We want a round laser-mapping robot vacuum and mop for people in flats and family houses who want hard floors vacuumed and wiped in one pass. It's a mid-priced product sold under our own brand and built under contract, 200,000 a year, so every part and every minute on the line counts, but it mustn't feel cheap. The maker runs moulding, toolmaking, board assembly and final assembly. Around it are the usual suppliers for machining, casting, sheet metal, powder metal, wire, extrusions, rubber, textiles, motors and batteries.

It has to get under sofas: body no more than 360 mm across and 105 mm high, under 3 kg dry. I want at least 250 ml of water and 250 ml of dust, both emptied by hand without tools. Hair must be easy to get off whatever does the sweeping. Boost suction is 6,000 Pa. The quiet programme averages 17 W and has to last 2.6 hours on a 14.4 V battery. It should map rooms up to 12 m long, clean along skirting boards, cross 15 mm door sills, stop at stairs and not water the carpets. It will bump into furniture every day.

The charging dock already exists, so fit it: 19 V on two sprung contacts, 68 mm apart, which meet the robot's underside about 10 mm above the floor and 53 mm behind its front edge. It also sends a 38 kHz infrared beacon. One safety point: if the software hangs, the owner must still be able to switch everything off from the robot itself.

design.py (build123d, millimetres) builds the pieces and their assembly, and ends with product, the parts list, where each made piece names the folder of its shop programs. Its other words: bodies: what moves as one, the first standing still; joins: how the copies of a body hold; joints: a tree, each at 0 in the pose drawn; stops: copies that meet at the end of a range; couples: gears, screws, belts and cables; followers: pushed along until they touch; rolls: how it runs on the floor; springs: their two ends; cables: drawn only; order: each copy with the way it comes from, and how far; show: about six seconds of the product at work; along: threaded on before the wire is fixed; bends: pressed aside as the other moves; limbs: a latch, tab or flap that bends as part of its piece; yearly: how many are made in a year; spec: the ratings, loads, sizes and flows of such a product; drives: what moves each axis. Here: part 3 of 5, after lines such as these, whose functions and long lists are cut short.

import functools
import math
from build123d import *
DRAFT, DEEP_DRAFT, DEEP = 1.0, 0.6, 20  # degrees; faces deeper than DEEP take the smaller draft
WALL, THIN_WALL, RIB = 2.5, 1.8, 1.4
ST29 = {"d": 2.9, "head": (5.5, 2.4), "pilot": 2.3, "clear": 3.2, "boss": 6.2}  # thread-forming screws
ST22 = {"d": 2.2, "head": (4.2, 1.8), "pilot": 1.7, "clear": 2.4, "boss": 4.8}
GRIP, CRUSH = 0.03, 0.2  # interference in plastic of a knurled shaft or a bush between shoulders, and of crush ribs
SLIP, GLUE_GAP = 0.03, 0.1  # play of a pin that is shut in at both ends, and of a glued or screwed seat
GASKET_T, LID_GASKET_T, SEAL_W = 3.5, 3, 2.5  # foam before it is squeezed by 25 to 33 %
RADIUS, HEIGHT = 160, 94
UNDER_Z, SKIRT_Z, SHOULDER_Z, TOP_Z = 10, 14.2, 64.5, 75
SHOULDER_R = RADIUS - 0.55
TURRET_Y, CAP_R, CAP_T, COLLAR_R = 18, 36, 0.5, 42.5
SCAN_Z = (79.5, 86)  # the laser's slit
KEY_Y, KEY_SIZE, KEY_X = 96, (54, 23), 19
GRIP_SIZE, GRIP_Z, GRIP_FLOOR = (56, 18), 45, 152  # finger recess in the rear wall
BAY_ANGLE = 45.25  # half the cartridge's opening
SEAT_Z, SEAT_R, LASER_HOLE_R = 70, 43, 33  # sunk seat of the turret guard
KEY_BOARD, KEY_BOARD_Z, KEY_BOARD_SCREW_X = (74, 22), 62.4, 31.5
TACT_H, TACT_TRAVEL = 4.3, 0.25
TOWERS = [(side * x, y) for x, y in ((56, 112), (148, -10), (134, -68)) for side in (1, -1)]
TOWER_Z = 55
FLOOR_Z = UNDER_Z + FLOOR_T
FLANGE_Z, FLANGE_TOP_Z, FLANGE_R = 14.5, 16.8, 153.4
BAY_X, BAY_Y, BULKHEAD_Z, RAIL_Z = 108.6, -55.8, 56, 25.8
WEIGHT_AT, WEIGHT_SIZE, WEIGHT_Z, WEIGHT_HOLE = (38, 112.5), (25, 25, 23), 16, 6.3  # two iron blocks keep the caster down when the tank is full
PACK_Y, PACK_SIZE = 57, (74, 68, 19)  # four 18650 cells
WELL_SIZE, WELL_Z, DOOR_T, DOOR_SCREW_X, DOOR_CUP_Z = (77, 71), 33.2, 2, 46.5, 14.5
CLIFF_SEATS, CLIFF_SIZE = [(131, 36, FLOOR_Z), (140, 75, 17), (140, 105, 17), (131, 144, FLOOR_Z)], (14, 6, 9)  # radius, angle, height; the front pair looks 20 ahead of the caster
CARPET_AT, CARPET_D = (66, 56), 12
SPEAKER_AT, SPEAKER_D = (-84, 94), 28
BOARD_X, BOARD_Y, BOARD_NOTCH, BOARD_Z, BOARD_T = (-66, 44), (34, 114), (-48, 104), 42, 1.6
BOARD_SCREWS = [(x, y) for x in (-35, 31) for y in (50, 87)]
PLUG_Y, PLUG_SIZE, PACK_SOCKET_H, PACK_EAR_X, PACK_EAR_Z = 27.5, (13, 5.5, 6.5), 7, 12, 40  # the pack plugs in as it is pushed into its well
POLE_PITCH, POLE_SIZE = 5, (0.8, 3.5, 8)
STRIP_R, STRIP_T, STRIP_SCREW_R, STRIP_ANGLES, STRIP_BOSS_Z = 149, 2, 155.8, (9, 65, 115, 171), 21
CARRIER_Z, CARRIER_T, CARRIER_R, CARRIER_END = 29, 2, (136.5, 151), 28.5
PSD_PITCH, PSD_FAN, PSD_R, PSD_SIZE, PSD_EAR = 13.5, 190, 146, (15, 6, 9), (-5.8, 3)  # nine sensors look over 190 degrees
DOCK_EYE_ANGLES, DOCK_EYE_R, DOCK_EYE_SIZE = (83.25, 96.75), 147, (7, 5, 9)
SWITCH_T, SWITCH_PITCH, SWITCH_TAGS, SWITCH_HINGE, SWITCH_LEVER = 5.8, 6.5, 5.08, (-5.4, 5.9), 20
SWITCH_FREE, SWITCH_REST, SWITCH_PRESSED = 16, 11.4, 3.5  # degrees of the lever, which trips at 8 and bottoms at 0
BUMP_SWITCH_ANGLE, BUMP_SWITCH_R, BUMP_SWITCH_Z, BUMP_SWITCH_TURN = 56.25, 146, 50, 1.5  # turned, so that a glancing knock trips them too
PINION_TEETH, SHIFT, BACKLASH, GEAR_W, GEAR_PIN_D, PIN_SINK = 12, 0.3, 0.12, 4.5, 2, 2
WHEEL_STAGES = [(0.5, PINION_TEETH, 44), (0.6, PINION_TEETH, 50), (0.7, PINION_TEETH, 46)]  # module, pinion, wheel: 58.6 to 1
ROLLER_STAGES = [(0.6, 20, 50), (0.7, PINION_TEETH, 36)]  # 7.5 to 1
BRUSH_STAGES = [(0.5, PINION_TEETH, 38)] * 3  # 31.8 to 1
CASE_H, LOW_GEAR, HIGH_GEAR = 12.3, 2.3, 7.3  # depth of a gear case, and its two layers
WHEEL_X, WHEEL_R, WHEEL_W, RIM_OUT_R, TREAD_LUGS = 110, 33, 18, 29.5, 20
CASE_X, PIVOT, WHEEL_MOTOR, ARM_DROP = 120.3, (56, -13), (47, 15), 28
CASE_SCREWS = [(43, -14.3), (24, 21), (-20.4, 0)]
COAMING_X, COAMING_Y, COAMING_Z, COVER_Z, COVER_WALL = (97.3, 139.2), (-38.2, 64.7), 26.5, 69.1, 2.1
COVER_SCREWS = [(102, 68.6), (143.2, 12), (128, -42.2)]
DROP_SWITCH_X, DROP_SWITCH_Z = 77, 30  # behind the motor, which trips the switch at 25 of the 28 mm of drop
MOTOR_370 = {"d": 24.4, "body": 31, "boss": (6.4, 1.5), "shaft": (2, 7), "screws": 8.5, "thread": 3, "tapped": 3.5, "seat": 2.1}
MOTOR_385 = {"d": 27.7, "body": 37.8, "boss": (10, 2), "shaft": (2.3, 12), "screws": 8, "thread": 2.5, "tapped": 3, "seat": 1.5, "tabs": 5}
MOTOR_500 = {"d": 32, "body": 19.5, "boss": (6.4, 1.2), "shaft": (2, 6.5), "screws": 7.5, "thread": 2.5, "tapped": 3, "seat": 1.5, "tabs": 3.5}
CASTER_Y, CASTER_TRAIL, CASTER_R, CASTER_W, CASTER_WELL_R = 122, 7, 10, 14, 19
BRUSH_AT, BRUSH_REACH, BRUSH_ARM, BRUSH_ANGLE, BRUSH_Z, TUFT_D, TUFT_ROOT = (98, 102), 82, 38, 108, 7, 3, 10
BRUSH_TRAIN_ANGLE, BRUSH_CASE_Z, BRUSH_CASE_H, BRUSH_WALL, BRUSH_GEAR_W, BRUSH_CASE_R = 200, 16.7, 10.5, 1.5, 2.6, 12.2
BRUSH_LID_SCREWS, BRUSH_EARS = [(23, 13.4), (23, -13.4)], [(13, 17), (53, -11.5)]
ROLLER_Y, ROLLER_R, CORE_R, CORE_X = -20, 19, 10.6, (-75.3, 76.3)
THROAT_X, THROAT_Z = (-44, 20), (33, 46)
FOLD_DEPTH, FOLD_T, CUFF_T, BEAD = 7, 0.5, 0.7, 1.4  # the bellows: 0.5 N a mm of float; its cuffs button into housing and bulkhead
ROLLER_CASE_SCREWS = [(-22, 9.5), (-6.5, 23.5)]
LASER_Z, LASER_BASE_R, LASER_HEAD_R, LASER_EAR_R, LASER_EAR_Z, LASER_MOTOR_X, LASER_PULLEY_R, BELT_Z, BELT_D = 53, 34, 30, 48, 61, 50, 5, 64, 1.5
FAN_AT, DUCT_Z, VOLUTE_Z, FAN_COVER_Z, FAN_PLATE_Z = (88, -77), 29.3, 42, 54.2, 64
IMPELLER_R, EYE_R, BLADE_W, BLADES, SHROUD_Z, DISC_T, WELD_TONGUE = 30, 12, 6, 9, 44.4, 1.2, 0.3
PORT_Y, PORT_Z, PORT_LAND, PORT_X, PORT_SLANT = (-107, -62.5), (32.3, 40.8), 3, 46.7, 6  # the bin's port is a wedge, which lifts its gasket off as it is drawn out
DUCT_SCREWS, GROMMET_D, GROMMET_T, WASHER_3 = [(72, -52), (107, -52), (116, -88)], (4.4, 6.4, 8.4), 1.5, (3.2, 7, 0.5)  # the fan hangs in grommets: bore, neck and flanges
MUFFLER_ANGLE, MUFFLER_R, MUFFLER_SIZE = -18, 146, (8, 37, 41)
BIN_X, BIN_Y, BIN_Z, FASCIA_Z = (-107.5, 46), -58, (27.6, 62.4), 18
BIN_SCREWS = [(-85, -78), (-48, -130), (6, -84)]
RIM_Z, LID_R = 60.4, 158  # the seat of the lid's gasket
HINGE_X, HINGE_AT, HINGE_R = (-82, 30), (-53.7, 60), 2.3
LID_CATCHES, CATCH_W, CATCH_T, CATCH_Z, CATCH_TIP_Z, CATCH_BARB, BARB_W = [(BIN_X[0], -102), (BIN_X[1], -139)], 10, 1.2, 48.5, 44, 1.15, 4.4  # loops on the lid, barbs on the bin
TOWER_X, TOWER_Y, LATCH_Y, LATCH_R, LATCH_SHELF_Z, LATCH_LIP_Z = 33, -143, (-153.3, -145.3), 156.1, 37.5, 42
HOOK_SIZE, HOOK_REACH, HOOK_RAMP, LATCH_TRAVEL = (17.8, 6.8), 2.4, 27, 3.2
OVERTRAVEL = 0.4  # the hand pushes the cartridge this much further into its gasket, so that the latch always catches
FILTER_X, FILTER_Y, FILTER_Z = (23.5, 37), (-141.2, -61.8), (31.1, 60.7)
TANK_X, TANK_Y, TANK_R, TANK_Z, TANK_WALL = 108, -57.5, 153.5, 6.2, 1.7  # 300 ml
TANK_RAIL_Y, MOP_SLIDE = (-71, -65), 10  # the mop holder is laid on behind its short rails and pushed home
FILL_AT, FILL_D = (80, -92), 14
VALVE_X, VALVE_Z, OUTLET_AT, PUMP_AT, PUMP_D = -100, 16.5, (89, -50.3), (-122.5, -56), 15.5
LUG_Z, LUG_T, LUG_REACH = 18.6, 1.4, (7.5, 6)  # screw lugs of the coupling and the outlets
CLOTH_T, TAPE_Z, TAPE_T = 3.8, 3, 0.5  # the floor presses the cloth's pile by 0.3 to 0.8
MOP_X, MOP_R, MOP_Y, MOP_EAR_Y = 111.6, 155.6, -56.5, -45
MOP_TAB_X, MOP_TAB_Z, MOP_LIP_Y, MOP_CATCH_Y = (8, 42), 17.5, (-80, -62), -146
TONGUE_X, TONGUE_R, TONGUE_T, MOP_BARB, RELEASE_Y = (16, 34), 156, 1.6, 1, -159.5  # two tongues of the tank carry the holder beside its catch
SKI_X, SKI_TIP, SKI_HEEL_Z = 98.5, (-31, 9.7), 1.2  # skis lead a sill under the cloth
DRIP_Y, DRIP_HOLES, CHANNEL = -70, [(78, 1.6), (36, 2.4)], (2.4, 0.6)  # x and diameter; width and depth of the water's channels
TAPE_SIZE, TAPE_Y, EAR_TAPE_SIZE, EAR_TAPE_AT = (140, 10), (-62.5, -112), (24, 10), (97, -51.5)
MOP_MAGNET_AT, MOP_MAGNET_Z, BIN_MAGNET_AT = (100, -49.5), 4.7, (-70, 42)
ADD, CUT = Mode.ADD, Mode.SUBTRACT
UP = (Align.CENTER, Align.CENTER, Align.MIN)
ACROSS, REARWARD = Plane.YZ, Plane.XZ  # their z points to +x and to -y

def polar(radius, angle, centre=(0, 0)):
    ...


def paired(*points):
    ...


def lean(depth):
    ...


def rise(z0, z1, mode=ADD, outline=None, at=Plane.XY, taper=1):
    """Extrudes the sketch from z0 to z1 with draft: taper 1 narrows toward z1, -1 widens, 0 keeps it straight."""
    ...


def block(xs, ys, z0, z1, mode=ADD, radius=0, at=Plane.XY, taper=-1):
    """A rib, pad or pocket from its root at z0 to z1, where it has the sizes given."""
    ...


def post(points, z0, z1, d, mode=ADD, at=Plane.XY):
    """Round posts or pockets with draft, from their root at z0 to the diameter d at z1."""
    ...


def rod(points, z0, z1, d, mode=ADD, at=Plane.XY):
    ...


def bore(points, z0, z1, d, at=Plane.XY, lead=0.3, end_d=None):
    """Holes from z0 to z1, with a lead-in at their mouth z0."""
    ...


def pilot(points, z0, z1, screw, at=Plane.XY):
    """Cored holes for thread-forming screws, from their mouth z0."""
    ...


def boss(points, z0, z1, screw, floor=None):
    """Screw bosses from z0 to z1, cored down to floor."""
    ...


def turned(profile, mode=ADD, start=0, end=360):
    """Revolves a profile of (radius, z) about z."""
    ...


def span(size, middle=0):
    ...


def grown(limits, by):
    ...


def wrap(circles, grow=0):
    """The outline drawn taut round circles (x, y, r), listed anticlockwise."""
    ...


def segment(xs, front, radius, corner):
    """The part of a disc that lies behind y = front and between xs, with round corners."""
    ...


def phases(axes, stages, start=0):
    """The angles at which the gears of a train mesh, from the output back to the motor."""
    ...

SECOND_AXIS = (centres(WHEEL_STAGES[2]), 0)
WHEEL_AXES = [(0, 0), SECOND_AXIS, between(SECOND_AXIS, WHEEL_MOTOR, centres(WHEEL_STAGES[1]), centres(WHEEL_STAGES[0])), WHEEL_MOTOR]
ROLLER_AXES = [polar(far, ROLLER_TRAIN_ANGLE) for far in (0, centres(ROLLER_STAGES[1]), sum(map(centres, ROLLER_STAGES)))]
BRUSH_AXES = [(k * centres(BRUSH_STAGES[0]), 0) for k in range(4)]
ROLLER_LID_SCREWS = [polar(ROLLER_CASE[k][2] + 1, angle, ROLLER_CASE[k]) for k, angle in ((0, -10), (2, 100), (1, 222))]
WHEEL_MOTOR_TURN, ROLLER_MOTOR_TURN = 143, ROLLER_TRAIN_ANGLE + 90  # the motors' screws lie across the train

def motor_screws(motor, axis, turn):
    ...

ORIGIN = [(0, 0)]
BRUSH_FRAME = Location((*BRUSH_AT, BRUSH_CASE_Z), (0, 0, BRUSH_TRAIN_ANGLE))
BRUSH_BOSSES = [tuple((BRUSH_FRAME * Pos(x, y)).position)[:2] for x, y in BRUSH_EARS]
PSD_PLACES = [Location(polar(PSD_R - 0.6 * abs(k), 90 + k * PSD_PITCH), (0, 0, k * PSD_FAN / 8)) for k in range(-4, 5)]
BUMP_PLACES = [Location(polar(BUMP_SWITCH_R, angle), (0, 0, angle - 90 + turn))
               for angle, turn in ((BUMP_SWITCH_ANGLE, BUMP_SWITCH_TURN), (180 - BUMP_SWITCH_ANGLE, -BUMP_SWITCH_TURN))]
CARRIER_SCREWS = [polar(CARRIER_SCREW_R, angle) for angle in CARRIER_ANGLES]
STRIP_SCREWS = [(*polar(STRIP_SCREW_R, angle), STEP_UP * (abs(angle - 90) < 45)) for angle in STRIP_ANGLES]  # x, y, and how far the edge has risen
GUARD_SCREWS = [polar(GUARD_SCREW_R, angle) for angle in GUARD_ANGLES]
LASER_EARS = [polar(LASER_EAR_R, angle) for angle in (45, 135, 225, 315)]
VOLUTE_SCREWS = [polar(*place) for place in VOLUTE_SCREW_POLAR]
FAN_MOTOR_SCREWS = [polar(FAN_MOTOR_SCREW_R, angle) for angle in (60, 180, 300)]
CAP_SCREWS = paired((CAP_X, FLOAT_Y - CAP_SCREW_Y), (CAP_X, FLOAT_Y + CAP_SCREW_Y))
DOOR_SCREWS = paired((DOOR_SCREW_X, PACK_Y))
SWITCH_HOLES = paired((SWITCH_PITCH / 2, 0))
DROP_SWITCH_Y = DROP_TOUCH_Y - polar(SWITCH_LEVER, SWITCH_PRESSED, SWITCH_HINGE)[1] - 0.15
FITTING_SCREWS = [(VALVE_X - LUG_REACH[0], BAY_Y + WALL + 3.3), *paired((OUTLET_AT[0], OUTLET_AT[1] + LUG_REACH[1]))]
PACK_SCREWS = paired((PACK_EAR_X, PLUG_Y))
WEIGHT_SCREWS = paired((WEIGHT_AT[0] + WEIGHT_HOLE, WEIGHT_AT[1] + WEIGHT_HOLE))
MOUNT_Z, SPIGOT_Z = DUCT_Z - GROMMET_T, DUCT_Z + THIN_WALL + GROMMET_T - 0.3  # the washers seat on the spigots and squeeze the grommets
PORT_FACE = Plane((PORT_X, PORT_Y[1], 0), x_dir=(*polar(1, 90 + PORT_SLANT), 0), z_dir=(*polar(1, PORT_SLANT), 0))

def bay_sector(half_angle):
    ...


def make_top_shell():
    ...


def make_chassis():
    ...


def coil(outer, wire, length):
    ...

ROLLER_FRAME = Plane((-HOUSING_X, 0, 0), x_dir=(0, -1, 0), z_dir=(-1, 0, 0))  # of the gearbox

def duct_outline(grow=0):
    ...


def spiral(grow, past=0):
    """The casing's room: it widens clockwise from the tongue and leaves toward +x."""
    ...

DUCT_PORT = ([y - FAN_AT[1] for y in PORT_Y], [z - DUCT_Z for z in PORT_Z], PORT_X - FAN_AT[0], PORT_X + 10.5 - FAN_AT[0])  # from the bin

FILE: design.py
def make_fan_duct():
    high, mounts = VOLUTE_Z - DUCT_Z, [(x - FAN_AT[0], y - FAN_AT[1]) for x, y in DUCT_SCREWS]
    with BuildPart() as duct:
        rise(high, 0, outline=duct_outline())
        rise(high, THIN_WALL, CUT, duct_outline(-THIN_WALL))
        boss(VOLUTE_SCREWS, 1, high, ST29, floor=1.5)
        block(*DUCT_PORT, CUT, radius=2.5, at=ACROSS)
        rod(mounts, -1, 2, GROMMET_D[1], CUT)
    return duct.part


def make_fan_grommet():
    (hole, neck, flange), high = (d / 2 for d in GROMMET_D), THIN_WALL + 2 * GROMMET_T
    with BuildPart() as grommet:
        turned([(hole, 0), (flange, 0), (flange, GROMMET_T), (neck, GROMMET_T), (neck, high - GROMMET_T), (flange, high - GROMMET_T), (flange - 0.7, high), (hole, high)])
    return grommet.part


def make_volute():
    high = FAN_COVER_Z - VOLUTE_Z
    with BuildPart() as volute:
        rise(0, THIN_WALL, outline=duct_outline(), taper=0)
        rise(0, high, outline=spiral(THIN_WALL))
        post(VOLUTE_SCREWS, 0, high, ST29["boss"])
        rise(high, THIN_WALL, CUT, spiral(0.1, past=2))
        bore(ORIGIN, 0, 3, 2 * EYE_R, lead=0.9)
        post(VOLUTE_SCREWS, high, 0, ST29["clear"], CUT)
    return volute.part


def make_fan_cover():
    high = FAN_PLATE_Z - FAN_COVER_Z
    with BuildPart() as cover:
        rise(0, THIN_WALL, outline=spiral(THIN_WALL - 0.2), taper=0)
        post(VOLUTE_SCREWS, 0, THIN_WALL, ST29["boss"] + 0.6)
        post(ORIGIN, 1, high, 33.4)
        boss(FAN_MOTOR_SCREWS, 1, high, ST22)
        post(ORIGIN, 0, high + 1, 30, CUT)
        rod(VOLUTE_SCREWS, -1, 3, ST29["clear"], CUT)
    return cover.part


def blade_outline(thick):
    with BuildSketch() as blade:
        with BuildLine():
            ThreePointArc(polar(EYE_R + 1.6, 3), polar(21, 36), polar(IMPELLER_R - 1.2, 61))
        trace(line_width=thick)
    return blade.sketch


def make_impeller():
    """Back plate and backward-curved blades, whose edges are welded into grooves of the shroud; z = 0 is the shroud's face."""
    with BuildPart() as impeller:
        rod(ORIGIN, BLADE_W, BLADE_W + DISC_T + 0.2, 2 * IMPELLER_R)
        with PolarLocations(0, BLADES):
            rise(BLADE_W + 0.2, -WELD_TONGUE, outline=blade_outline(1.2))
        turned([(0, 0.5), (2.8, 0.5), (3.1, BLADE_W - 1.5), (4, BLADE_W + 0.2), (0, BLADE_W + 0.2)])
        bore(ORIGIN, BLADE_W + DISC_T + 0.2, 0, 3 - GRIP)
    return impeller.part


def make_impeller_shroud():
    with BuildPart() as shroud:
        turned([(EYE_R, 0), (IMPELLER_R, 0), (IMPELLER_R, DISC_T), (EYE_R + 0.6, DISC_T), (EYE_R, DISC_T - 0.6)])
        with PolarLocations(0, BLADES):
            rise(DISC_T + 0.1, DISC_T - WELD_TONGUE, CUT, blade_outline(1.2), taper=0)
    return shroud.part


def flat(size, thick, hole=None, radius=1, hole_radius=None):
    """A piece that is die-cut from sheet."""
    with BuildPart() as piece:
        with BuildSketch():
            RectangleRounded(*size, radius)
            if hole:
                RectangleRounded(*hole, hole_radius or min(4, hole[1] / 3), mode=CUT)
        extrude(amount=thick)
    return piece.part


PORT_SIZE, THROAT_SIZE = (PORT_Y[1] - PORT_Y[0], PORT_Z[1] - PORT_Z[0]), (THROAT_X[1] - THROAT_X[0], THROAT_Z[1] - THROAT_Z[0])
FILTER_SIZE = (FILTER_Y[1] - FILTER_Y[0], FILTER_Z[1] - FILTER_Z[0])
FILTER_ROOM = (FILTER_SIZE[0] - 2.9, FILTER_SIZE[1] - 2.9)
FLAP_SIZE, FLAP_T, FLAP_ROOT, FLAP_OPEN = (THROAT_SIZE[0] + 2, THROAT_SIZE[1] + 9), 0.5, 5, 60  # it is glued above its root, and the air stream opens it


def make_port_gasket():
    return flat([size + 2 * PORT_LAND for size in PORT_SIZE], GASKET_T, PORT_SIZE, 2)


def make_throat_gasket():
    return flat([size + 10.4 for size in THROAT_SIZE], GASKET_T, [size + 2 * BEAD + 0.4 for size in THROAT_SIZE], 7, 5.6)


def make_muffler():
    return flat(MUFFLER_SIZE[1:], MUFFLER_SIZE[0], radius=2)


def make_filter_sponge():
    return flat(FILTER_ROOM, 3, radius=1.5)


def make_filter_seal():
    """A band round the filter's frame; it presses on the bin's floor, walls and lid."""
    return flat([size + 2 * SEAL_W for size in FILTER_SIZE], 5, FILTER_SIZE, 1, 1)


def make_inlet_flap():
    return flat(FLAP_SIZE, FLAP_T, radius=3)


# ================================================================ cartridge
BIN_R, BIN_FLOOR_Z = 157, BIN_Z[0] + THIN_WALL
BIN_ROOM = (grown(BIN_X, -2), BIN_Y - 2)
KNUCKLES = [(HINGE_X[0], HINGE_X[0] + 4), (HINGE_X[1] - 4, HINGE_X[1])]
LID_KNUCKLES = [(HINGE_X[0] + 4.3, HINGE_X[0] + 8.3), (HINGE_X[1] - 8.3, HINGE_X[1] - 4.3)]
LID_TOP_Z, LATCH_TOP_Z = SHOULDER_Z - 0.5, RIM_Z - THIN_WALL
TANK_TOP_Z = RAIL_Z


def grip_outline():
    with BuildSketch() as outline:
        with Locations((0, GRIP_Z)):
            RectangleRounded(*GRIP_SIZE, 5)
    return outline.sketch


BIN_PORT = (PORT_Y, PORT_Z, PORT_X + 7, BIN_X[1] - 2.6)
CATCH_OPEN = 5  # degrees by which a thumb bends a loop off its barb


def on_side_wall(profile, wall, ys, mode=ADD):
    """Extrudes a profile of (distance outward from one of the bin's side walls, z) between two y."""
    face = Face(Wire.make_polygon([(wall + math.copysign(1, wall) * out, ys[0], z) for out, z in profile]))
    add(Solid.extrude(face, (0, ys[1] - ys[0], 0)), mode=mode)


def make_bin():
    low, top = BIN_Z[0], LID_TOP_Z
    with BuildPart() as bin_:
        # the curved rear wall completes the robot's side
        turned([(SHOULDER_R, top), (SHOULDER_R - 0.5, FASCIA_Z + 1), (SHOULDER_R - 1, FASCIA_Z), (BIN_R + 0.3, FASCIA_Z), (BIN_R - 0.2, top)], start=215, end=325)
        rise(top + 0.1, 0, Mode.INTERSECT, bay_sector(BAY_ANGLE - 0.2))
        rise(RIM_Z, low, outline=segment(BIN_X, BIN_Y, BIN_R + 1.2, 3))
        rise(RIM_Z, BIN_FLOOR_Z, CUT, segment(*BIN_ROOM, BIN_R - 0.6, 1.5))
        # the latch's tower, open downward
        with BuildPart():
            block(span(2 * TOWER_X), (-RADIUS, TOWER_Y), low + 0.5, RIM_Z)
            post(ORIGIN, top, low, 2 * BIN_R + 1.6, Mode.INTERSECT)
        rise(RIM_Z, top + 0.1, CUT, segment(grown(BIN_X, 0.2), BIN_Y + 1, LID_R + 0.3, 1), taper=-1)  # the gasket's seat
        with BuildPart(mode=CUT):
            block(span(2 * TOWER_X - 4), (-RADIUS, TOWER_Y - 2), low - 0.1, LATCH_TOP_Z)
            post(ORIGIN, low - 0.1, BIN_Z[1], 2 * BIN_R - 1.1, Mode.INTERSECT)
        block(span(HOOK_SIZE[0] + 0.8), grown((LATCH_Y[0], LATCH_Y[0] + HOOK_SIZE[1]), 0.15), 50, 70, CUT, taper=0)
        rise(RADIUS + 1, GRIP_FLOOR, CUT, grip_outline(), REARWARD)
        for x in (FILTER_X[0] - 1.1, FILTER_X[1] + 1.1):  # the filter's guides
            block(span(1.2, x), (FILTER_Y[1] - 2, BIN_Y - 1.2), low + 1, RIM_Z - 1.5)
        block(span(1.2, FILTER_X[0] - 1.1), (TOWER_Y - 1, FILTER_Y[0] + 2), low + 1, RIM_Z - 1.5)
        block(span(1.2, FILTER_X[1] + 1.1), (FILTER_Y[0] + 6, FILTER_Y[0] + 12), low + 1, 45)
        for xs in KNUCKLES:  # the hinge stands outside the wall, so that the lid swings right over
            block(xs, (BIN_Y - 1, HINGE_AT[0]), HINGE_AT[1] - HINGE_R + 0.1, RIM_Z, taper=0)
            rod([HINGE_AT], *xs, 2 * HINGE_R, at=ACROSS)
            rod([HINGE_AT], *grown(xs, 0.1), GEAR_PIN_D - GRIP / 2, CUT, ACROSS)
        block(THROAT_X, THROAT_Z, -BIN_Y - 1, 2.6 - BIN_Y, CUT, radius=4, at=REARWARD, taper=0)
        with BuildPart():  # the port's wedge
            block(grown(PORT_Y, PORT_LAND), grown(PORT_Z, PORT_LAND), BIN_X[1] - 1, PORT_X + 6, radius=2, at=ACROSS)
            split(bisect_by=PORT_FACE, keep=Keep.BOTTOM)
        block(*BIN_PORT, CUT, radius=2.5, at=ACROSS)
        for wall, y in LID_CATCHES:
            on_side_wall([(-1, CATCH_Z), (CATCH_BARB, CATCH_Z), (CATCH_BARB, CATCH_Z + 0.5), (0.12, CATCH_Z + 2.4), (0, RIM_Z), (-1, RIM_Z)], wall, span(BARB_W, y))
        rod(BIN_SCREWS, 20, 30, ST29["clear"], CUT)
    return bin_.part


def lid_outline(inset):
    """It follows the bin's rim, and passes the latch on the roof of its tower."""
    with BuildSketch() as outline:
        Circle(LID_R - inset)
        with Locations((sum(BIN_X) / 2, BIN_Y + 1 - inset)):
            Rectangle(BIN_X[1] - BIN_X[0] - 0.2 - 2 * inset, RADIUS, align=(Align.CENTER, Align.MAX), mode=Mode.INTERSECT)
        with Locations((0, TOWER_Y - LID_GASKET_T + inset)):
            Rectangle(2 * (TOWER_X - LID_GASKET_T + inset), RADIUS, align=(Align.CENTER, Align.MAX), mode=CUT)
        fillet(outline.vertices(), 2)
    return outline.sketch


def make_bin_lid():
    under, top, (y, z) = BIN_Z[1], LID_TOP_Z, HINGE_AT
    with BuildPart() as lid:
        rise(under, top, outline=lid_outline(0), taper=0)
        with BuildPart():  # a frame of ribs keeps it flat on its gasket
            for grow, mode, taper in ((0, ADD, -1), (-1.3, CUT, 1)):
                with BuildSketch():
                    add(segment(grown((BIN_X[0] + 5, FILTER_X[0] - 3.5), grow), BIN_Y - 5 + grow, BIN_R - 4.5 + grow, 4 + grow))
                    split(bisect_by=REARWARD.offset(grow - TOWER_Y - 2.5), keep=Keep.BOTTOM)
                rise(under - 7, under + 0.5, mode, taper=taper)
        for wall, at in LID_CATCHES:  # springy loops with a flared tip for the thumb
            inner = [(-0.5, top), (-0.5, under), (0.2, under), (0.37, CATCH_Z - 2.2), (1.7, CATCH_TIP_Z)]
            outer = [(1.7 + CATCH_T, CATCH_TIP_Z), (1.65 + CATCH_T, CATCH_TIP_Z + 0.6), (0.37 + CATCH_T, CATCH_Z - 2), (0.18 + CATCH_T, top)]
            with BuildPart():
                on_side_wall(inner + outer, wall, span(CATCH_W + 2, at))
                block(span(20, wall), span(CATCH_W, at), CATCH_TIP_Z, top, Mode.INTERSECT)
                block(span(20, wall), span(CATCH_W - 5, at), top + 1, CATCH_Z - 0.05, CUT)
        for xs in LID_KNUCKLES:
            rod([HINGE_AT], *xs, 2 * HINGE_R, at=ACROSS)
            with BuildSketch():
                Polygon((y - HINGE_R - 0.1, z), (y + HINGE_R + 0.1, z), (y, top), (BIN_Y - 2, top), (BIN_Y - 2, under), (y - HINGE_R - 0.6, under), align=None)
            rise(*xs, at=ACROSS, taper=0)
            rod([HINGE_AT], *grown(xs, 0.1), GEAR_PIN_D + 0.3, CUT, ACROSS)
    return lid.part


def make_lid_gasket():
    with BuildPart() as gasket:
        extrude(lid_outline(0) - lid_outline(LID_GASKET_T), amount=LID_GASKET_T, dir=(0, 0, 1))
    return gasket.part


LATCH_AXIS = Plane((0, 0, 0), x_dir=(1, 0, 0), z_dir=(0, 1, 0))  # upright, as the latch lies
HOOK_FRONT = LATCH_Y[1] - LATCH_Y[0] - HOOK_SIZE[1]
HOOK_SLOPE = Plane((0, SHOULDER_Z - 0.6, HOOK_FRONT), z_dir=(0, *polar(1, -HOOK_RAMP)))


def latch_room():
    """What is cored out of the latch from the front: the finger's room behind the pull lip, the spring's pocket, and two slots in the hook."""
    half, deep = TOWER_X - 4.2, LATCH_R + LATCH_Y[1]
    with BuildPart() as room:
        block(span(2 * half), (LATCH_SHELF_Z + 2, LATCH_TOP_Z - 2.4), -1, deep, radius=2)
        for xs in ((-half, -5), span(6.6), (5, half)):
            block(xs, (BIN_Z[0], LATCH_SHELF_Z), -1, deep)
        rod([(0, -LATCH_Y[1])], 0, TOP_Z, 2 * (LATCH_R - THIN_WALL), Mode.INTERSECT, LATCH_AXIS)
        block(span(GRIP_SIZE[0] - 3), (LATCH_LIP_Z, GRIP_Z + GRIP_SIZE[1] / 2 + 1.5), 0, deep + 1, radius=3)
        for x in (-3.6, 3.6):
            block(span(4, x), (LATCH_TOP_Z, TOP_Z), -1, LATCH_Y[1] - LATCH_Y[0] - 2)
    return room.part

def make_latch():
    """Its y is the robot's height, its z points rearward from its open front."""
    half, deep, catch = TOWER_X - 2.4, LATCH_R + LATCH_Y[1], LATCH_Y[1] - LATCH_Y[0]
    foot, top = BIN_Z[0] + LATCH_TRAVEL, LATCH_TOP_Z - 0.05
    with BuildPart() as latch:
        block(span(2 * half - 0.4), (foot + 0.19, top - 0.19), 0, deep, radius=1.5)
        rod([(0, -LATCH_Y[1])], 0, TOP_Z, 2 * LATCH_R, Mode.INTERSECT, LATCH_AXIS)
        with BuildPart():  # the hook, with its ramp
            block(span(HOOK_SIZE[0]), (top - 1, SHOULDER_Z + HOOK_REACH), HOOK_FRONT, catch)
            split(bisect_by=HOOK_SLOPE, keep=Keep.BOTTOM)
        add(latch_room(), mode=CUT)
    return latch.part


LATCH_SPRING_AT, LATCH_SPRING_D, LATCH_SPRING_WIRE = (0, LATCH_Y[0] + 2.9), 5.5, 0.5


def make_latch_spring():
    return coil(LATCH_SPRING_D, LATCH_SPRING_WIRE, LATCH_SHELF_Z - BIN_Z[0])


def make_filter_frame():
    """Its grid is the coarse filter; sponge and pleated filter lie in it."""
    deep = FILTER_X[1] - FILTER_X[0]
    with BuildPart() as frame:
        block(span(FILTER_SIZE[0]), span(FILTER_SIZE[1]), deep, 0, radius=1)
        block(span(FILTER_ROOM[0]), span(FILTER_ROOM[1]), deep + 1, 1.4, CUT, radius=1)
        with BuildSketch():
            with GridLocations(5.4, 6.4, 14, 4):
                Rectangle(4.2, 5.2)
        rise(-1, 2, CUT, taper=0)
    return frame.part


def make_pleated_filter():
    length, high, pleats = FILTER_ROOM[0], FILTER_ROOM[1], 22
    zigzag = [((k / pleats / 2 - 0.5) * (length - 2), 0.8 + 7.4 * (k % 2)) for k in range(2 * pleats + 1)]
    with BuildPart() as filter_:
        with BuildSketch(Plane.XZ):
            Polygon(*[(x, z - 0.7) for x, z in zigzag], *[(x, z + 0.7) for x, z in zigzag[::-1]], align=None)
        extrude(amount=high / 2 - 1, both=True)
        with BuildSketch():
            RectangleRounded(length + 2 * (lean(3) + GRIP), high + 2 * (lean(3) + GRIP), 1.1)
            Rectangle(length - 2.4, high - 2.4, mode=CUT)
        rise(0, 9, taper=-1)
    return filter_.part


def tank_outline(grow):
    return segment(span(2 * (TANK_X + grow)), TANK_Y + grow, TANK_R + grow, 7 + grow)


def make_tank():
    with BuildPart() as tank:
        rise(TANK_TOP_Z, TANK_Z, outline=tank_outline(0))
        block(span(2 * TANK_X + 3.4), TANK_RAIL_Y, TANK_Z, TANK_Z + 1.5, taper=0)  # rails for the mop holder
        rise(TANK_TOP_Z, TANK_Z + TANK_WALL, CUT, tank_outline(-TANK_WALL))
        for x in (-62, 0, 55):  # baffles, which also carry the lid
            block(span(1.2, x), (-122, -94), TANK_Z + 1, TANK_TOP_Z)
        block(span(14), (MOP_CATCH_Y - 1.5, MOP_CATCH_Y), TANK_Z + 0.5, TANK_Z - 0.7, taper=0)  # catch of the mop holder, with a pocket for its barb
        block(span(14), (MOP_CATCH_Y, MOP_CATCH_Y + 4.5), TANK_Z - 1, TANK_Z + 0.5, CUT, taper=0)
        for side in (1, -1):
            with BuildPart():
                turned([(TANK_R - 1, TANK_Z), (TONGUE_R, TANK_Z), (TONGUE_R, TANK_Z + 0.8), (TONGUE_R - 0.8, TANK_Z + TONGUE_T), (TANK_R - 1, TANK_Z + TONGUE_T)], start=240, end=300)
                block([side * x for x in TONGUE_X], (-170, -130), 0, 10, Mode.INTERSECT, taper=0)
        rod([(VALVE_X, VALVE_Z)], -TANK_Y - 1, 3 - TANK_Y, 6, CUT, REARWARD)
    return tank.part


def make_tank_lid():
    top = BIN_Z[0]
    with BuildPart() as lid:
        rise(TANK_TOP_Z, top, outline=segment(span(2 * TANK_X + 6), BAY_Y - OVERTRAVEL, TANK_R + 0.6, 4), taper=0)
        rise(TANK_TOP_Z + 0.2, TANK_TOP_Z - 1.6, outline=tank_outline(-TANK_WALL - 0.1), taper=0)  # locating tongue
        rise(TANK_TOP_Z - 2, TANK_TOP_Z, CUT, tank_outline(-TANK_WALL - 1.3), taper=0)
        post(BIN_SCREWS, TANK_TOP_Z + 0.5, top - 10, ST29["boss"] - 0.6)
        pilot(BIN_SCREWS, top, top - 8.6, ST29)
        post([LATCH_SPRING_AT], top - 0.5, top + 2.5, 3)
        bore([FILL_AT], top, 20, FILL_D)
    return lid.part


def make_fill_plug():
    r = FILL_D / 2
    with BuildPart() as plug:
        turned([(0, 1.2), (r + 3, 1.2), (r + 3, 0), (r + 0.25, 0), (r + 0.25, -1.9), (r + 0.7, -2.2), (r - 0.3, -4.5), (r - 1.6, -4.5), (r - 1.7, -0.3), (0, -0.3)])
        block((r, r + 11), span(7), 0, 1.2, radius=2.5, taper=0)  # pull tab
        rod(ORIGIN, -1, 2, 1.3, CUT)  # vent
    return plug.part


def mop_outline():
    """The shape of cloth and holder: two ears in front, short sides, slants and a round back."""
    back = polar(MOP_R, -66)
    side = [back, (MOP_X, -86), (MOP_X, MOP_EAR_Y), (83.5, MOP_EAR_Y), (72, MOP_Y)]
    with BuildSketch() as outline:
        with BuildLine():
            Polyline(*side, *[(-x, y) for x, y in side[::-1]])
            ThreePointArc((-back[0], back[1]), (0, -MOP_R), back)
        make_face()
        fillet(outline.vertices(), 4)
    return outline.sketch


HOLDER_Z = (TAPE_Z + TAPE_T, TAPE_Z + TAPE_T + THIN_WALL)
SKI = [(MOP_EAR_Y + 0.3, SKI_HEEL_Z), (MOP_EAR_Y + 1.3, SKI_HEEL_Z), (SKI_TIP[0], SKI_TIP[1] - 0.7), SKI_TIP, (SKI_TIP[0] - 4, SKI_TIP[1]),
       (MOP_EAR_Y - 1, HOLDER_Z[1] + 0.7), (MOP_EAR_Y - 1, HOLDER_Z[0]), (MOP_EAR_Y + 0.3, HOLDER_Z[0])]


def tongue_window(side):
    with BuildPart() as window:
        turned([(TANK_R - 0.1, 0), (RADIUS, 0), (RADIUS, TANK_Z + TONGUE_T + 0.1), (TANK_R - 0.1, TANK_Z + TONGUE_T + 0.1)], start=240, end=300)
        block([side * x for x in grown(TONGUE_X, 0.3)], (-170, -130), 0, 10, Mode.INTERSECT)
    return window.part


def make_mop_holder():
    low, high = HOLDER_Z
    rail_top, rail_x, barb = TANK_Z + 1.6, TANK_X + 1.9, TANK_Z - 0.7 + MOP_BARB
    with BuildPart() as holder:
        rise(low, high, outline=mop_outline(), taper=0)
        for side in (1, -1):
            block((side * rail_x, side * MOP_X), (MOP_LIP_Y[0] - 2, MOP_LIP_Y[1] + 4), high - 0.5, rail_top + 1.4, taper=1)
            block((side * (TANK_X + 0.2), side * (rail_x + 0.5)), MOP_LIP_Y, rail_top, rail_top + 1.4, taper=0)  # lips over the tank's rails
            block((side * (TANK_X + 0.1), side * rail_x), grown(MOP_LIP_Y, 0.1), 0, high, CUT, taper=0)
            with BuildPart():  # the two finger tabs on the tank's curved face
                turned([(TANK_R + 0.05, high - 0.5), (MOP_R - 0.1, high - 0.5), (MOP_R - 0.35, MOP_TAB_Z), (TANK_R + 0.35, MOP_TAB_Z)], start=240, end=300)
                block([side * x for x in MOP_TAB_X], (-170, -130), low, MOP_TAB_Z + 1, Mode.INTERSECT)
            add(tongue_window(side), mode=CUT)
            block(span(RIB, side * 85), (-108, -62), high - 0.5, TANK_Z - 0.05, taper=0)  # ribs that bear on the tank
            block(span(RIB, side * 30), (-145, -62), high - 0.5, TANK_Z - 0.05, taper=0)
            block(span(1.2, side * 6), (-RADIUS, MOP_CATCH_Y + 22), 0, 6, CUT, taper=0)  # the latch's tongue
            with BuildPart():
                with BuildSketch(ACROSS.offset(side * SKI_X)):
                    Polygon(*SKI, align=None)
                extrude(amount=2, both=True)
                block(span(1.6, side * SKI_X), (-60, -20), 0, SKI_TIP[1], Mode.INTERSECT)
            basin, first, last = (side * OUTLET_AT[0], OUTLET_AT[1], 3), *((side * x, DRIP_Y, CHANNEL[0] / 2 + 0.4) for x, _ in DRIP_HOLES)
            rise(high + 0.5, high - CHANNEL[1], CUT, wrap([basin, first]), taper=0)  # a channel leads from the nozzle to two holes over the cloth
            block((first[0], last[0]), span(CHANNEL[0], DRIP_Y), high + 0.5, high - CHANNEL[1], CUT, taper=0)
            rod([last[:2]], high + 0.5, high - CHANNEL[1], 2 * last[2], CUT)
        for x, d in DRIP_HOLES:
            rod(paired((x, DRIP_Y)), 0, high, d, CUT)
        block(span(10), (RELEASE_Y, MOP_CATCH_Y), low, high, radius=2, taper=0)  # its release tab
        with BuildSketch(ACROSS):
            Polygon((MOP_CATCH_Y + 0.05, high - 0.5), (MOP_CATCH_Y + 3.6, high - 0.5), (MOP_CATCH_Y + 3.6, high), (MOP_CATCH_Y + 0.6, barb), (MOP_CATCH_Y + 0.05, barb), align=None)
        extrude(amount=5, both=True)
        post([MOP_MAGNET_AT], high - 0.5, MOP_MAGNET_Z + 1.5, 8.4)
        rod([MOP_MAGNET_AT], MOP_MAGNET_Z, 10, 6 + GLUE_GAP, CUT)
    return holder.part


def make_mop_cloth():
    with BuildPart() as cloth:
        extrude(mop_outline(), amount=CLOTH_T, dir=(0, 0, 1))
    return cloth.part


def make_hook_tape():
    return flat(TAPE_SIZE, TAPE_T, radius=3)


def make_ear_tape():
    return flat(EAR_TAPE_SIZE, TAPE_T, radius=3)


# ================================================================ boards
def make_main_board():
    (left, right), (rear, front), (notch_x, notch_y) = BOARD_X, BOARD_Y, BOARD_NOTCH
    with BuildPart() as board:
        with BuildSketch():
            Polygon((left, rear), (right, rear), (right, front), (notch_x, front), (notch_x, notch_y), (left, notch_y), align=None)
            fillet(vertices(), 2)
        extrude(amount=BOARD_T)
        rod(BOARD_SCREWS, -1, 3, ST29["clear"], CUT)
    return board.part


def make_key_board():
    with BuildPart() as board:
        with BuildSketch():
            RectangleRounded(*KEY_BOARD, 2)
        extrude(amount=BOARD_T)
        rod(paired((KEY_BOARD_SCREW_X, 0)), -1, 3, ST22["clear"], CUT)
    return board.part


# ================================================================ bought parts
def pan_screw(kind, length, pointed=True):
    r, (head_d, head_h) = kind["d"] / 2, kind["head"]
    tip = [(0.2 * r, -length), (r, 1.6 * r - length)] if pointed else [(0.76 * r, -length), (r, 0.24 * r - length)]
    with BuildPart() as screw:
        turned([(0, -length), *tip, (r, 0), (head_d / 2, 0), (head_d / 2, 0.45 * head_h), (0.3 * head_d, head_h), (0, head_h)])
        for size in ((0.5 * head_d, 0.12 * head_d), (0.12 * head_d, 0.5 * head_d)):  # cross recess
            block(span(size[0]), span(size[1]), head_h, 0.4 * head_h, CUT, taper=0)
    return screw.part


def dowel(d, length):
    with BuildPart() as pin:
        Cylinder(d / 2, length, align=UP)
        chamfer(pin.edges().filter_by(GeomType.CIRCLE), d / 10)
    return pin.part


def make_hinge_pin():
    """ISO 8746 2 x 8, as driven: its ridges lie in the wall."""
    with BuildPart() as pin:
        turned([(0, -8), (0.76, -8), (1, -7.4), (1, 0), (1.75, 0), (1.2, 0.8), (0, 1.2)])
    return pin.part


def sleeve(inner, outer, length):
    with BuildPart() as ring:
        Cylinder(outer / 2, length, align=UP)
        Cylinder(inner / 2, length, align=UP, mode=CUT)
    return ring.part


def make_e_clip():
    with BuildPart() as clip:
        Cylinder(3.5, 0.6, align=UP)
        rod(ORIGIN, -1, 1, 3.2, CUT)
        block((0, 5), span(2.7), -1, 1, CUT, taper=0)
    return clip.part


def motor_can(motor, encoder=False):
    """Its front face is z = 0, and the shaft points to +z."""
    r, body, (boss_d, boss_h) = motor["d"] / 2, motor["body"], motor["boss"]
    with BuildPart() as can:
        turned([(0, boss_h), (boss_d / 2, boss_h), (boss_d / 2, 0), (r - 0.7, 0), (r, -0.7), (r, 3 - body), (r - 0.5, 3 - body), (r - 0.5, -body), (0, -body)])
        rod(paired((motor["screws"], 0)), -motor["tapped"], 1, motor["thread"], CUT)
        if encoder:  # Hall board with its plug
            rod(ORIGIN, -body, -body - 1.6, 2 * r - 2)
            block(span(12), (-r + 1, -7.5), -body - 1, -body - 6, taper=0)
            block(span(4), (7, 9), -body - 1, -body - 4.5, taper=0)
        else:
            rod(ORIGIN, -body, -body - 2, boss_d)
            for side in (1, -1):
                block(span(0.5, side * 0.66 * r), span(2.6), -body, -body - motor["tabs"], taper=0)
        rod(ORIGIN, 3, -body - 7 if encoder else -body + 2, motor["shaft"][0] + 0.06, CUT)
    return can.part


def motor_rotor(motor, encoder=False):
    (d, out), body = motor["shaft"], motor["body"]
    with BuildPart() as rotor:
        rod(ORIGIN, out, -body - 2 if encoder else 2.1 - body, d)
        if encoder:  # magnet disc
            rod(ORIGIN, -body - 1.8, -body - 4.3, 12)
    return rotor.part


def make_fan_stator():
    """Its plate lies on z = 0, with the driver on top and the wound pack below."""
    with BuildPart() as stator:
        rod(ORIGIN, 0, 1.6, 34)
        rod(FAN_MOTOR_SCREWS, 0, 1.6, 6.4)
        rod(ORIGIN, 4.5, -8.5, 9)
        with PolarLocations(0, 9):
            block((3, 10.4), span(2.2), -2, -7.5, taper=0)
            block((9.2, 10.4), span(5.6), -2, -7.5, taper=0)
        block((-15, -9), (4.5, -4.5), 1, 4.6, taper=0, at=Plane(Rot(0, 0, -60)))  # plug
        rod(FAN_MOTOR_SCREWS, -1, 2, ST22["clear"], CUT)
        rod(ORIGIN, 3.5, -9, 3.06, CUT)
    return stator.part


def make_fan_rotor():
    bottom = SHROUD_Z + 2 * DISC_T + BLADE_W + 0.2 - FAN_PLATE_Z
    with BuildPart() as rotor:
        turned([(0, bottom), (13.5, bottom), (13.5, -1.2), (11.2, -1.2), (11.2, bottom + 1), (4, bottom + 1), (4, -8.6), (0, -8.6)])
        rod(ORIGIN, 3.4, bottom - BLADE_W - 0.5, 3)
    return rotor.part


def make_laser_base():
    top, motor = LASER_EAR_Z - LASER_Z, [(LASER_MOTOR_X, 0)]
    with BuildPart() as base:
        rod(ORIGIN, 0, top, 2 * LASER_BASE_R)
        rise(top - 2, top, outline=wrap([(0, 0, LASER_BASE_R - 1), (LASER_MOTOR_X, 0, 13)]), taper=0)
        for x, y in LASER_EARS:
            rise(top - 2, top, outline=wrap([(x, y, 4), (x / 2, y / 2, 7)]), taper=0)
        rod(motor, top - 14.3, top - 1, 24.4)
        rod(ORIGIN, top, top + 8, 20)  # bearing and power coil
        block((-LASER_BASE_R - 1, -20), span(13, 8), 0, 5, taper=0, at=Plane(Rot(0, 0, -75)))  # plug
        rod(LASER_EARS, -1, 20, ST29["clear"], CUT)
        rod(motor, top - 6, top + 1, 2.06, CUT)
    return base.part


def make_laser_head():
    low, belt, top, scan = LASER_EAR_Z + 0.2 - LASER_Z, BELT_Z - LASER_Z, HEIGHT - 4 - LASER_Z, sum(SCAN_Z) / 2 - LASER_Z
    with BuildPart() as head:
        turned([(0, low + 8), (10.05, low + 8), (10.05, low), (LASER_HEAD_R, low), (LASER_HEAD_R, top - 1.5), (LASER_HEAD_R - 1.5, top), (0, top)])
        turned([(LASER_HEAD_R - 1, belt - 0.9), (31, belt - 1.4), (31, belt + 1.4), (LASER_HEAD_R - 1, belt + 0.9)], CUT)
        block(span(24), span(9, scan), -LASER_HEAD_R - 1, -24, CUT, radius=3, at=REARWARD, taper=0)
        rod(paired((6, scan)), -23, -26.5, 7, at=REARWARD)  # lenses of sender and receiver
    return head.part


def make_laser_pulley():
    r = LASER_PULLEY_R
    with BuildPart() as pulley:
        turned([(0, -8.8), (1, -8.8), (1, -2.8), (r + 1, -2.8), (r + 1, -1.2), (r, -0.9), (r, 0.9), (r + 1, 1.2), (r + 1, 2), (0, 2)])
    return pulley.part


def make_laser_belt():
    wheels = [(0, 0, LASER_HEAD_R - 1), (LASER_MOTOR_X, 0, LASER_PULLEY_R)]
    with BuildPart() as belt:
        path = wrap(wheels, BELT_D / 2).wire()
        with BuildSketch(Plane(path @ 0, z_dir=path % 0)):
            Circle(BELT_D / 2)
        sweep(path=path)
    return belt.part


def make_battery():
    width, length, high = PACK_SIZE
    cells = [((k - 1.5) * (width - high) / 3, high / 2) for k in range(4)]
    with BuildPart() as pack:
        rod(cells, -length / 2, length / 2, high, at=REARWARD)
        block(span(width - high), span(length - 1), 1.5, high - 1.5, taper=0)  # the sleeve bridges the cells
        block(span(PLUG_SIZE[0]), span(PLUG_SIZE[1], PLUG_Y - PACK_Y), high - 2, high + PLUG_SIZE[2], taper=0)
        for x in span(POLE_PITCH):  # the poles' sprung slots
            block(span(POLE_SIZE[0], x), span(POLE_SIZE[1] + 0.6, PLUG_Y - PACK_Y), high + 1.5, high + 10, CUT, taper=0)
    return pack.part


def make_battery_socket():
    """It stands on the roof of the battery's well."""
    ear = PACK_EAR_Z - WELL_Z - WALL
    with BuildPart() as socket:
        block(span(PLUG_SIZE[0] + 4), span(PLUG_SIZE[1] + 3), 0, PACK_SOCKET_H, radius=1, taper=0)
        block(span(2 * PACK_EAR_X + 5), span(5), ear, ear + LUG_T, radius=2.4, taper=0)
        block(span(PLUG_SIZE[0] + 0.5), span(PLUG_SIZE[1] + 0.5), -1, PLUG_SIZE[2] - WALL + 0.5, CUT, taper=0)
        for x in span(POLE_PITCH):
            block(span(POLE_SIZE[0] - GRIP, x), span(POLE_SIZE[1] - GRIP), 0, 10, CUT, taper=0)
        rod(paired((PACK_EAR_X, 0)), 0, 10, ST22["clear"], CUT)
    return socket.part


def make_battery_blade():
    with BuildPart() as blade:
        Box(*POLE_SIZE, align=UP)
    return blade.part


def make_switch_case():
    with BuildPart() as case:
        block(span(12.8), (-1.5, 5), 0, SWITCH_T, radius=0.5, taper=0)
        for z in (0, SWITCH_T - 1):  # cheeks of the hinge
            rod([SWITCH_HINGE], z, z + 1, 2.2)
        with GridLocations(SWITCH_TAGS, 1, 3, 1):
            block(span(0.5), (-4.5, -1), SWITCH_T / 2 - 0.6, SWITCH_T / 2 + 0.6, taper=0)
        rod(SWITCH_HOLES, -1, 7, 2, CUT)
        rod([SWITCH_HINGE], -1, 7, 1.06, CUT)
    return case.part


def make_switch_lever():
    """It lies along +x from its hinge."""
    with BuildPart() as lever:
        rod(ORIGIN, 0, SWITCH_T, 1)
        rod(ORIGIN, 1.05, SWITCH_T - 1.05, 1.5)
        block((0, SWITCH_LEVER), span(0.3), 1.05, SWITCH_T - 1.05, taper=0)
    return lever.part


def make_tact_body():
    with BuildPart() as body:
        Box(6, 6, 3.5, align=UP)
        for y in (-2.25, 2.25):
            block(span(9), span(0.7, y), 0, 0.3, taper=0)
        rod(ORIGIN, 2.25, 4, 3.56, CUT)
    return body.part


def make_tact_button():
    with BuildPart() as button:
        rod(ORIGIN, 2.25 + TACT_TRAVEL, TACT_H, 3.5)
    return button.part


def make_psd_sensor():
    """It looks along +y."""
    width, deep, high = PSD_SIZE
    with BuildPart() as sensor:
        block(span(width), span(deep), 0, high, radius=0.6, taper=0)
        rod(paired((4, high / 2 + 0.5)), -deep / 2 + 1, -deep / 2 - 0.5, 4.6, at=REARWARD)
        rise(PSD_EAR[1], PSD_EAR[1] + 1.2, outline=wrap([(0, PSD_EAR[0], 2.4), (0, -1, 2.5)]), taper=0)
        block(span(7), span(3), high, high + 2, taper=0)  # plug
        rod([(0, PSD_EAR[0])], 0, 10, ST22["clear"], CUT)
        rod(paired((5, 0)), 0, 2, 2, CUT)
    return sensor.part


def make_dock_eye():
    width, deep, high = DOCK_EYE_SIZE
    with BuildPart() as eye:
        block(span(width), span(deep), 0, high, taper=0)
        rod([(0, high - 3.2)], -1, -deep / 2 - 1, 4.4, at=REARWARD)
    return eye.part


def make_cliff_sensor():
    width, deep, high = CLIFF_SIZE
    with BuildPart() as sensor:
        block(span(width), span(deep), 0, high, taper=0)
        rod(paired((3.2, 0)), 0, -2, 3.4)
        block(span(6), span(3), high, high + 2, taper=0)
    return sensor.part


def make_carpet_sensor():
    with BuildPart() as sensor:
        rod(ORIGIN, 0, 10, CARPET_D)
        block(span(6), span(3), 10, 12, taper=0)
    return sensor.part


def make_hall_sensor():
    with BuildPart() as sensor:
        block(span(9), span(6), 0, 1, taper=0)
        block(span(6), span(3), 1, 4, taper=0)
    return sensor.part


def make_speaker():
    """The cone faces -z."""
    r = SPEAKER_D / 2
    with BuildPart() as speaker:
        turned([(r - 2, 0), (r, 0), (r, 1.2), (11, 2.6), (6.75, 2.6), (6.75, 5), (0, 5), (0, 0.8), (4, 1.6)])
        block(span(8), (-10.5, -7.5), 2, 3.2, taper=0)
    return speaker.part


PUMP_H, PUMP_PORTS = 30, [(0, 4), (0, -4)]


def make_pump():
    with BuildPart() as pump:
        rod(ORIGIN, 0, 18, PUMP_D)
        block(span(PUMP_D + 0.5), span(PUMP_D + 0.5), 18, PUMP_H, radius=4, taper=0)
        rod(PUMP_PORTS, PUMP_H, PUMP_H + 4, 2.6)
        rod(PUMP_PORTS, PUMP_H - 4, PUMP_H + 5, 1.4, CUT)
    return pump.part


def make_tank_valve():
    """Silicone grommet with a check valve and a dip leg; z points into the tank, -y down."""
    with BuildPart() as valve:
        turned([(0, -1.3), (2.7, -1.3), (3.6, -0.3), (3.6, -0.1), (3.2, -0.1), (3.2, 3), (0, 3)])
        rod(ORIGIN, TANK_WALL + 0.2, 9, 8)
        rod([(0, 6)], 0, VALVE_Z - TANK_Z - TANK_WALL - 0.6, 4.4, at=REARWARD)
        rod(ORIGIN, -2, 7.5, 3, CUT)
        rod([(0, 6)], 0, 10, 2.2, CUT, REARWARD)
    return valve.part


def lug(root, eye, z):
    rise(z, z + LUG_T, outline=wrap([(*root, 2.2), (*eye, 2.4)]), taper=0)
    rod([eye], z - 1, z + 3, ST22["clear"], CUT)


def make_water_coupling():
    """Its stem points rearward into the tank's valve, its barb up; the origin is on the bulkhead's front face."""
    with BuildPart() as coupling:
        block(span(7), (0, 6), -3.4, 3.6, taper=0)
        rod(ORIGIN, 0, WALL, 5, at=REARWARD)
        rod(ORIGIN, 0, 7, 3.4, at=REARWARD)
        add(Solid.make_cone(1.7, 1.2, 1, REARWARD.offset(7)))
        lug((-1, 3), (-LUG_REACH[0], 3), LUG_Z - VALVE_Z)
        rod([(0, 3)], 0, 9, 2.6)
        rod(ORIGIN, -3.7, 9, 1.4, CUT, REARWARD)
        rod([(0, 3)], -0.7, 10, 1.4, CUT)
    return coupling.part


OUTLET_H, JET_D = 10, 0.5  # height of the outlets' side barb over the floor; two like jets share each pulse of the pump


def outlet(inlet_on_top):
    with BuildPart() as nozzle:
        rod(ORIGIN, -5.5, 0, 4)
        rod(ORIGIN, 0, OUTLET_H + 2.5, 5.4)
        rod([(0, OUTLET_H)], 0, 6.5, 2.6, at=ACROSS)
        lug((0, 0), (0, LUG_REACH[1] if inlet_on_top else -LUG_REACH[1]), LUG_Z - FLOOR_Z)
        if inlet_on_top:
            rod(ORIGIN, OUTLET_H, OUTLET_H + 6.5, 2.6)
        rod(ORIGIN, -6, 0, JET_D, CUT)
        rod(ORIGIN, -0.5, OUTLET_H + (7 if inlet_on_top else 0.7), 1.4, CUT)
        rod([(0, OUTLET_H)], 0, 7, 1.3, CUT, ACROSS)
    return nozzle.part


def make_outlet_tee():
    return outlet(True)


def make_outlet_elbow():
    return outlet(False)


# ================================================================ places of the copies
SIDES = (1, -1)  # right, left
FLIP = Rot(180, 0, 0)
WHEEL_PHASES, ROLLER_PHASES = phases(WHEEL_AXES, WHEEL_STAGES), phases(ROLLER_AXES, ROLLER_STAGES)
BRUSH_PHASES = phases(BRUSH_AXES, BRUSH_STAGES, BRUSH_ANGLE - BRUSH_TRAIN_ANGLE)
HOUSING = Pos(0, ROLLER_Y, ROLLER_R)
CASTER, TURRET, BRUSH = Pos(0, CASTER_Y, 0), Pos(0, TURRET_Y, 0), Pos(*BRUSH_AT, BRUSH_Z) * Rot(0, 0, BRUSH_ANGLE)
THROAT_AT = (sum(THROAT_X) / 2, sum(THROAT_Z) / 2)
BRUSH_LID_Z = BRUSH_CASE_H + BRUSH_WALL
LID_Z = CASE_H + THIN_WALL
CARRIER_TOP_Z = CARRIER_Z + CARRIER_T


def within(frame, point, z, turn=0, flipped=False):
    return frame * Pos(*point, z) * Rot(0, 0, turn) * Rot(180 * flipped, 0, 0)


def in_arm(side, point, out, turn=0, flipped=False):
    return within(Pos(side * CASE_X, 0, WHEEL_R) * ACROSS.location, point, side * out, turn, flipped != (side < 0))


def arm_shell(side, out):
    return Pos(side * (CASE_X + out), 0, WHEEL_R) * ACROSS.location


in_roller_case = functools.partial(within, HOUSING * ROLLER_FRAME.location)
in_brush_case = functools.partial(within, BRUSH_FRAME)
in_fan = functools.partial(within, Pos(*FAN_AT))


def across(x, y, z):
    return Pos(x, y, z) * ACROSS.location


def rearward(x, y, z):
    return Pos(x, y, z) * REARWARD.location


def upright(points, z, flipped=False):
    return [within(Pos(), point, z, flipped=flipped) for point in points]


def on_bin_wall(x, z):
    """On the inside of the bin's front wall, which leans by its draft."""
    return Pos(x, BIN_ROOM[1] - (RIM_Z - z) * math.tan(math.radians(DEEP_DRAFT)), z) * Rot(-DEEP_DRAFT, 0, 0) * REARWARD.location


def in_filter(z):
    return across(FILTER_X[0] + z, sum(FILTER_Y) / 2, sum(FILTER_Z) / 2)


SWITCH_PLACES = [  # bumper right and left, wheel drop right and left
    BUMP_PLACES[0] * Pos(0, 0, BUMP_SWITCH_Z), BUMP_PLACES[1] * Pos(0, 0, BUMP_SWITCH_Z + SWITCH_T) * Rot(0, 180, 0),
    Pos(DROP_SWITCH_X, DROP_SWITCH_Y, DROP_SWITCH_Z), Pos(-DROP_SWITCH_X, DROP_SWITCH_Y, DROP_SWITCH_Z + SWITCH_T) * Rot(0, 180, 0)]
LEVER_PLACES = [within(place, SWITCH_HINGE, 0, slope) for place, slope in zip(SWITCH_PLACES, [SWITCH_REST] * 2 + [SWITCH_FREE] * 2)]
TACT_PLACES = upright(paired((KEY_X, KEY_Y)), KEY_BOARD_Z + BOARD_T)
FLAP_PLACE = on_bin_wall(THROAT_AT[0], THROAT_AT[1] + 2.5)
MUFFLER_PLACE = Rot(0, 0, MUFFLER_ANGLE) * across(MUFFLER_R, 5.5, FLANGE_TOP_Z + MUFFLER_SIZE[2] / 2)
HALL_PLACES = [Pos(MOP_MAGNET_AT[0] - 1, -46, FLOOR_Z), Pos(BIN_MAGNET_AT[0], BAY_Y + WALL - 0.05, BIN_MAGNET_AT[1]) * Rot(DEEP_DRAFT - 90, 0, 0)]

# fasteners of each size, by what they hold; the motors' screws have a locking patch
FASTENERS = {
    "Screw ST2.9x9.5": {
        "shell": upright(TOWERS, TOWER_Z - 2.5, True), "covers": upright(paired(*COVER_SCREWS), COAMING_Z + 2), "carrier": upright(CARRIER_SCREWS, CARRIER_TOP_Z),
        "brush": upright(BRUSH_BOSSES, BRUSH_CASE_Z + BRUSH_LID_Z), "door": upright(DOOR_SCREWS, DOOR_CUP_Z - 2, True),
        "laser": [TURRET * place for place in upright(LASER_EARS, LASER_EAR_Z - 2, True)], "bin": upright(BIN_SCREWS, BIN_FLOOR_Z)},
    "Screw ST2.9x8": {"board": upright(BOARD_SCREWS, BOARD_Z + BOARD_T)},
    "Screw ST2.9x22": {"fan": [in_fan(point, FAN_COVER_Z + THIN_WALL) for point in VOLUTE_SCREWS]},
    "Screw ST2.2x6.5": {
        "right arm": [in_arm(1, point, LID_Z) for point in CASE_SCREWS], "left arm": [in_arm(-1, point, LID_Z) for point in CASE_SCREWS],
        "roller lid": [in_roller_case(point, LID_Z) for point in ROLLER_LID_SCREWS], "roller case": [in_roller_case(point, THIN_WALL) for point in ROLLER_CASE_SCREWS],
        "strip": [Pos(x, y, SKIRT_Z - STRIP_T + up) * FLIP for x, y, up in STRIP_SCREWS], "brush lid": [in_brush_case(point, BRUSH_LID_Z) for point in BRUSH_LID_SCREWS],
        "caps": upright(CAP_SCREWS, ROLLER_R + 2), "fan motor": [in_fan(point, FAN_PLATE_Z + 1.6) for point in FAN_MOTOR_SCREWS],
        "sensors": [place * Pos(0, PSD_EAR[0], CARRIER_TOP_Z + PSD_EAR[1] + 1.2) for place in PSD_PLACES],
        "guard": [TURRET * place for place in upright(GUARD_SCREWS, SEAT_Z - 2, True)], "keys": upright(paired((KEY_BOARD_SCREW_X, KEY_Y)), KEY_BOARD_Z, True),
        "fittings": upright(FITTING_SCREWS, LUG_Z + LUG_T), "pack socket": upright(PACK_SCREWS, PACK_EAR_Z + LUG_T),
        "duct": upright(DUCT_SCREWS, SPIGOT_Z + WASHER_3[2])},
    "Screw ST1.9x10": {
        "bump switches": [place * Pos(*hole, BUMP_SWITCH_Z + SWITCH_T) for place in BUMP_PLACES for hole in SWITCH_HOLES],
        "drop switches": upright(paired(*((DROP_SWITCH_X + x, DROP_SWITCH_Y) for x, _ in SWITCH_HOLES)), DROP_SWITCH_Z + SWITCH_T)},
    "Screw M3x5": {name: [in_arm(side, point, MOTOR_370["seat"]) for point in motor_screws(MOTOR_370, WHEEL_MOTOR, WHEEL_MOTOR_TURN)] for name, side in (("right arm", 1), ("left arm", -1))},
    "Screw M3x10": {"weights": upright(WEIGHT_SCREWS, WEIGHT_Z - WALL, True)},
    "Screw M2.5x4": {
        "roller motor": [in_roller_case(point, MOTOR_385["seat"]) for point in motor_screws(MOTOR_385, ROLLER_AXES[2], ROLLER_MOTOR_TURN)],
        "brush motor": [in_brush_case(point, BRUSH_CASE_H, flipped=True) for point in motor_screws(MOTOR_500, BRUSH_AXES[3], 90)]},
    "Pin 2x14": {"right arm": [in_arm(1, WHEEL_AXES[2], 0)], "left arm": [in_arm(-1, WHEEL_AXES[2], 0)], "roller": [in_roller_case(ROLLER_AXES[1], 0)]},
    "Pin 2x16": {"right arm": [in_arm(1, SECOND_AXIS, -PIN_SINK)], "left arm": [in_arm(-1, SECOND_AXIS, -PIN_SINK)]},
}


def places(piece):
    return [place for group in FASTENERS[piece].values() for place in group]


def fasteners(purpose, kind="Screw"):
    """The names of the copies that serve that purpose."""
    names = []
    for piece, groups in FASTENERS.items():
        served = [name for name, group in groups.items() for _ in group]
        names += [f"{piece}-{k + 1}" for k, name in enumerate(served) if name == purpose and piece.startswith(kind)]
    return names


def copies(piece, *numbers):
    return [f"{piece}-{k}" for k in numbers]


def each(make, spots):
    piece = make()
    return [spot * piece for spot in spots]


if __name__ == "__main__":
    motor_turn = {1: WHEEL_MOTOR_TURN, -1: WHEEL_MOTOR_TURN + 180}
    assembly = Compound(children=[
        Pos() * make_chassis(),  # Chassis-1
        Pos() * make_top_shell(),  # Top shell-1
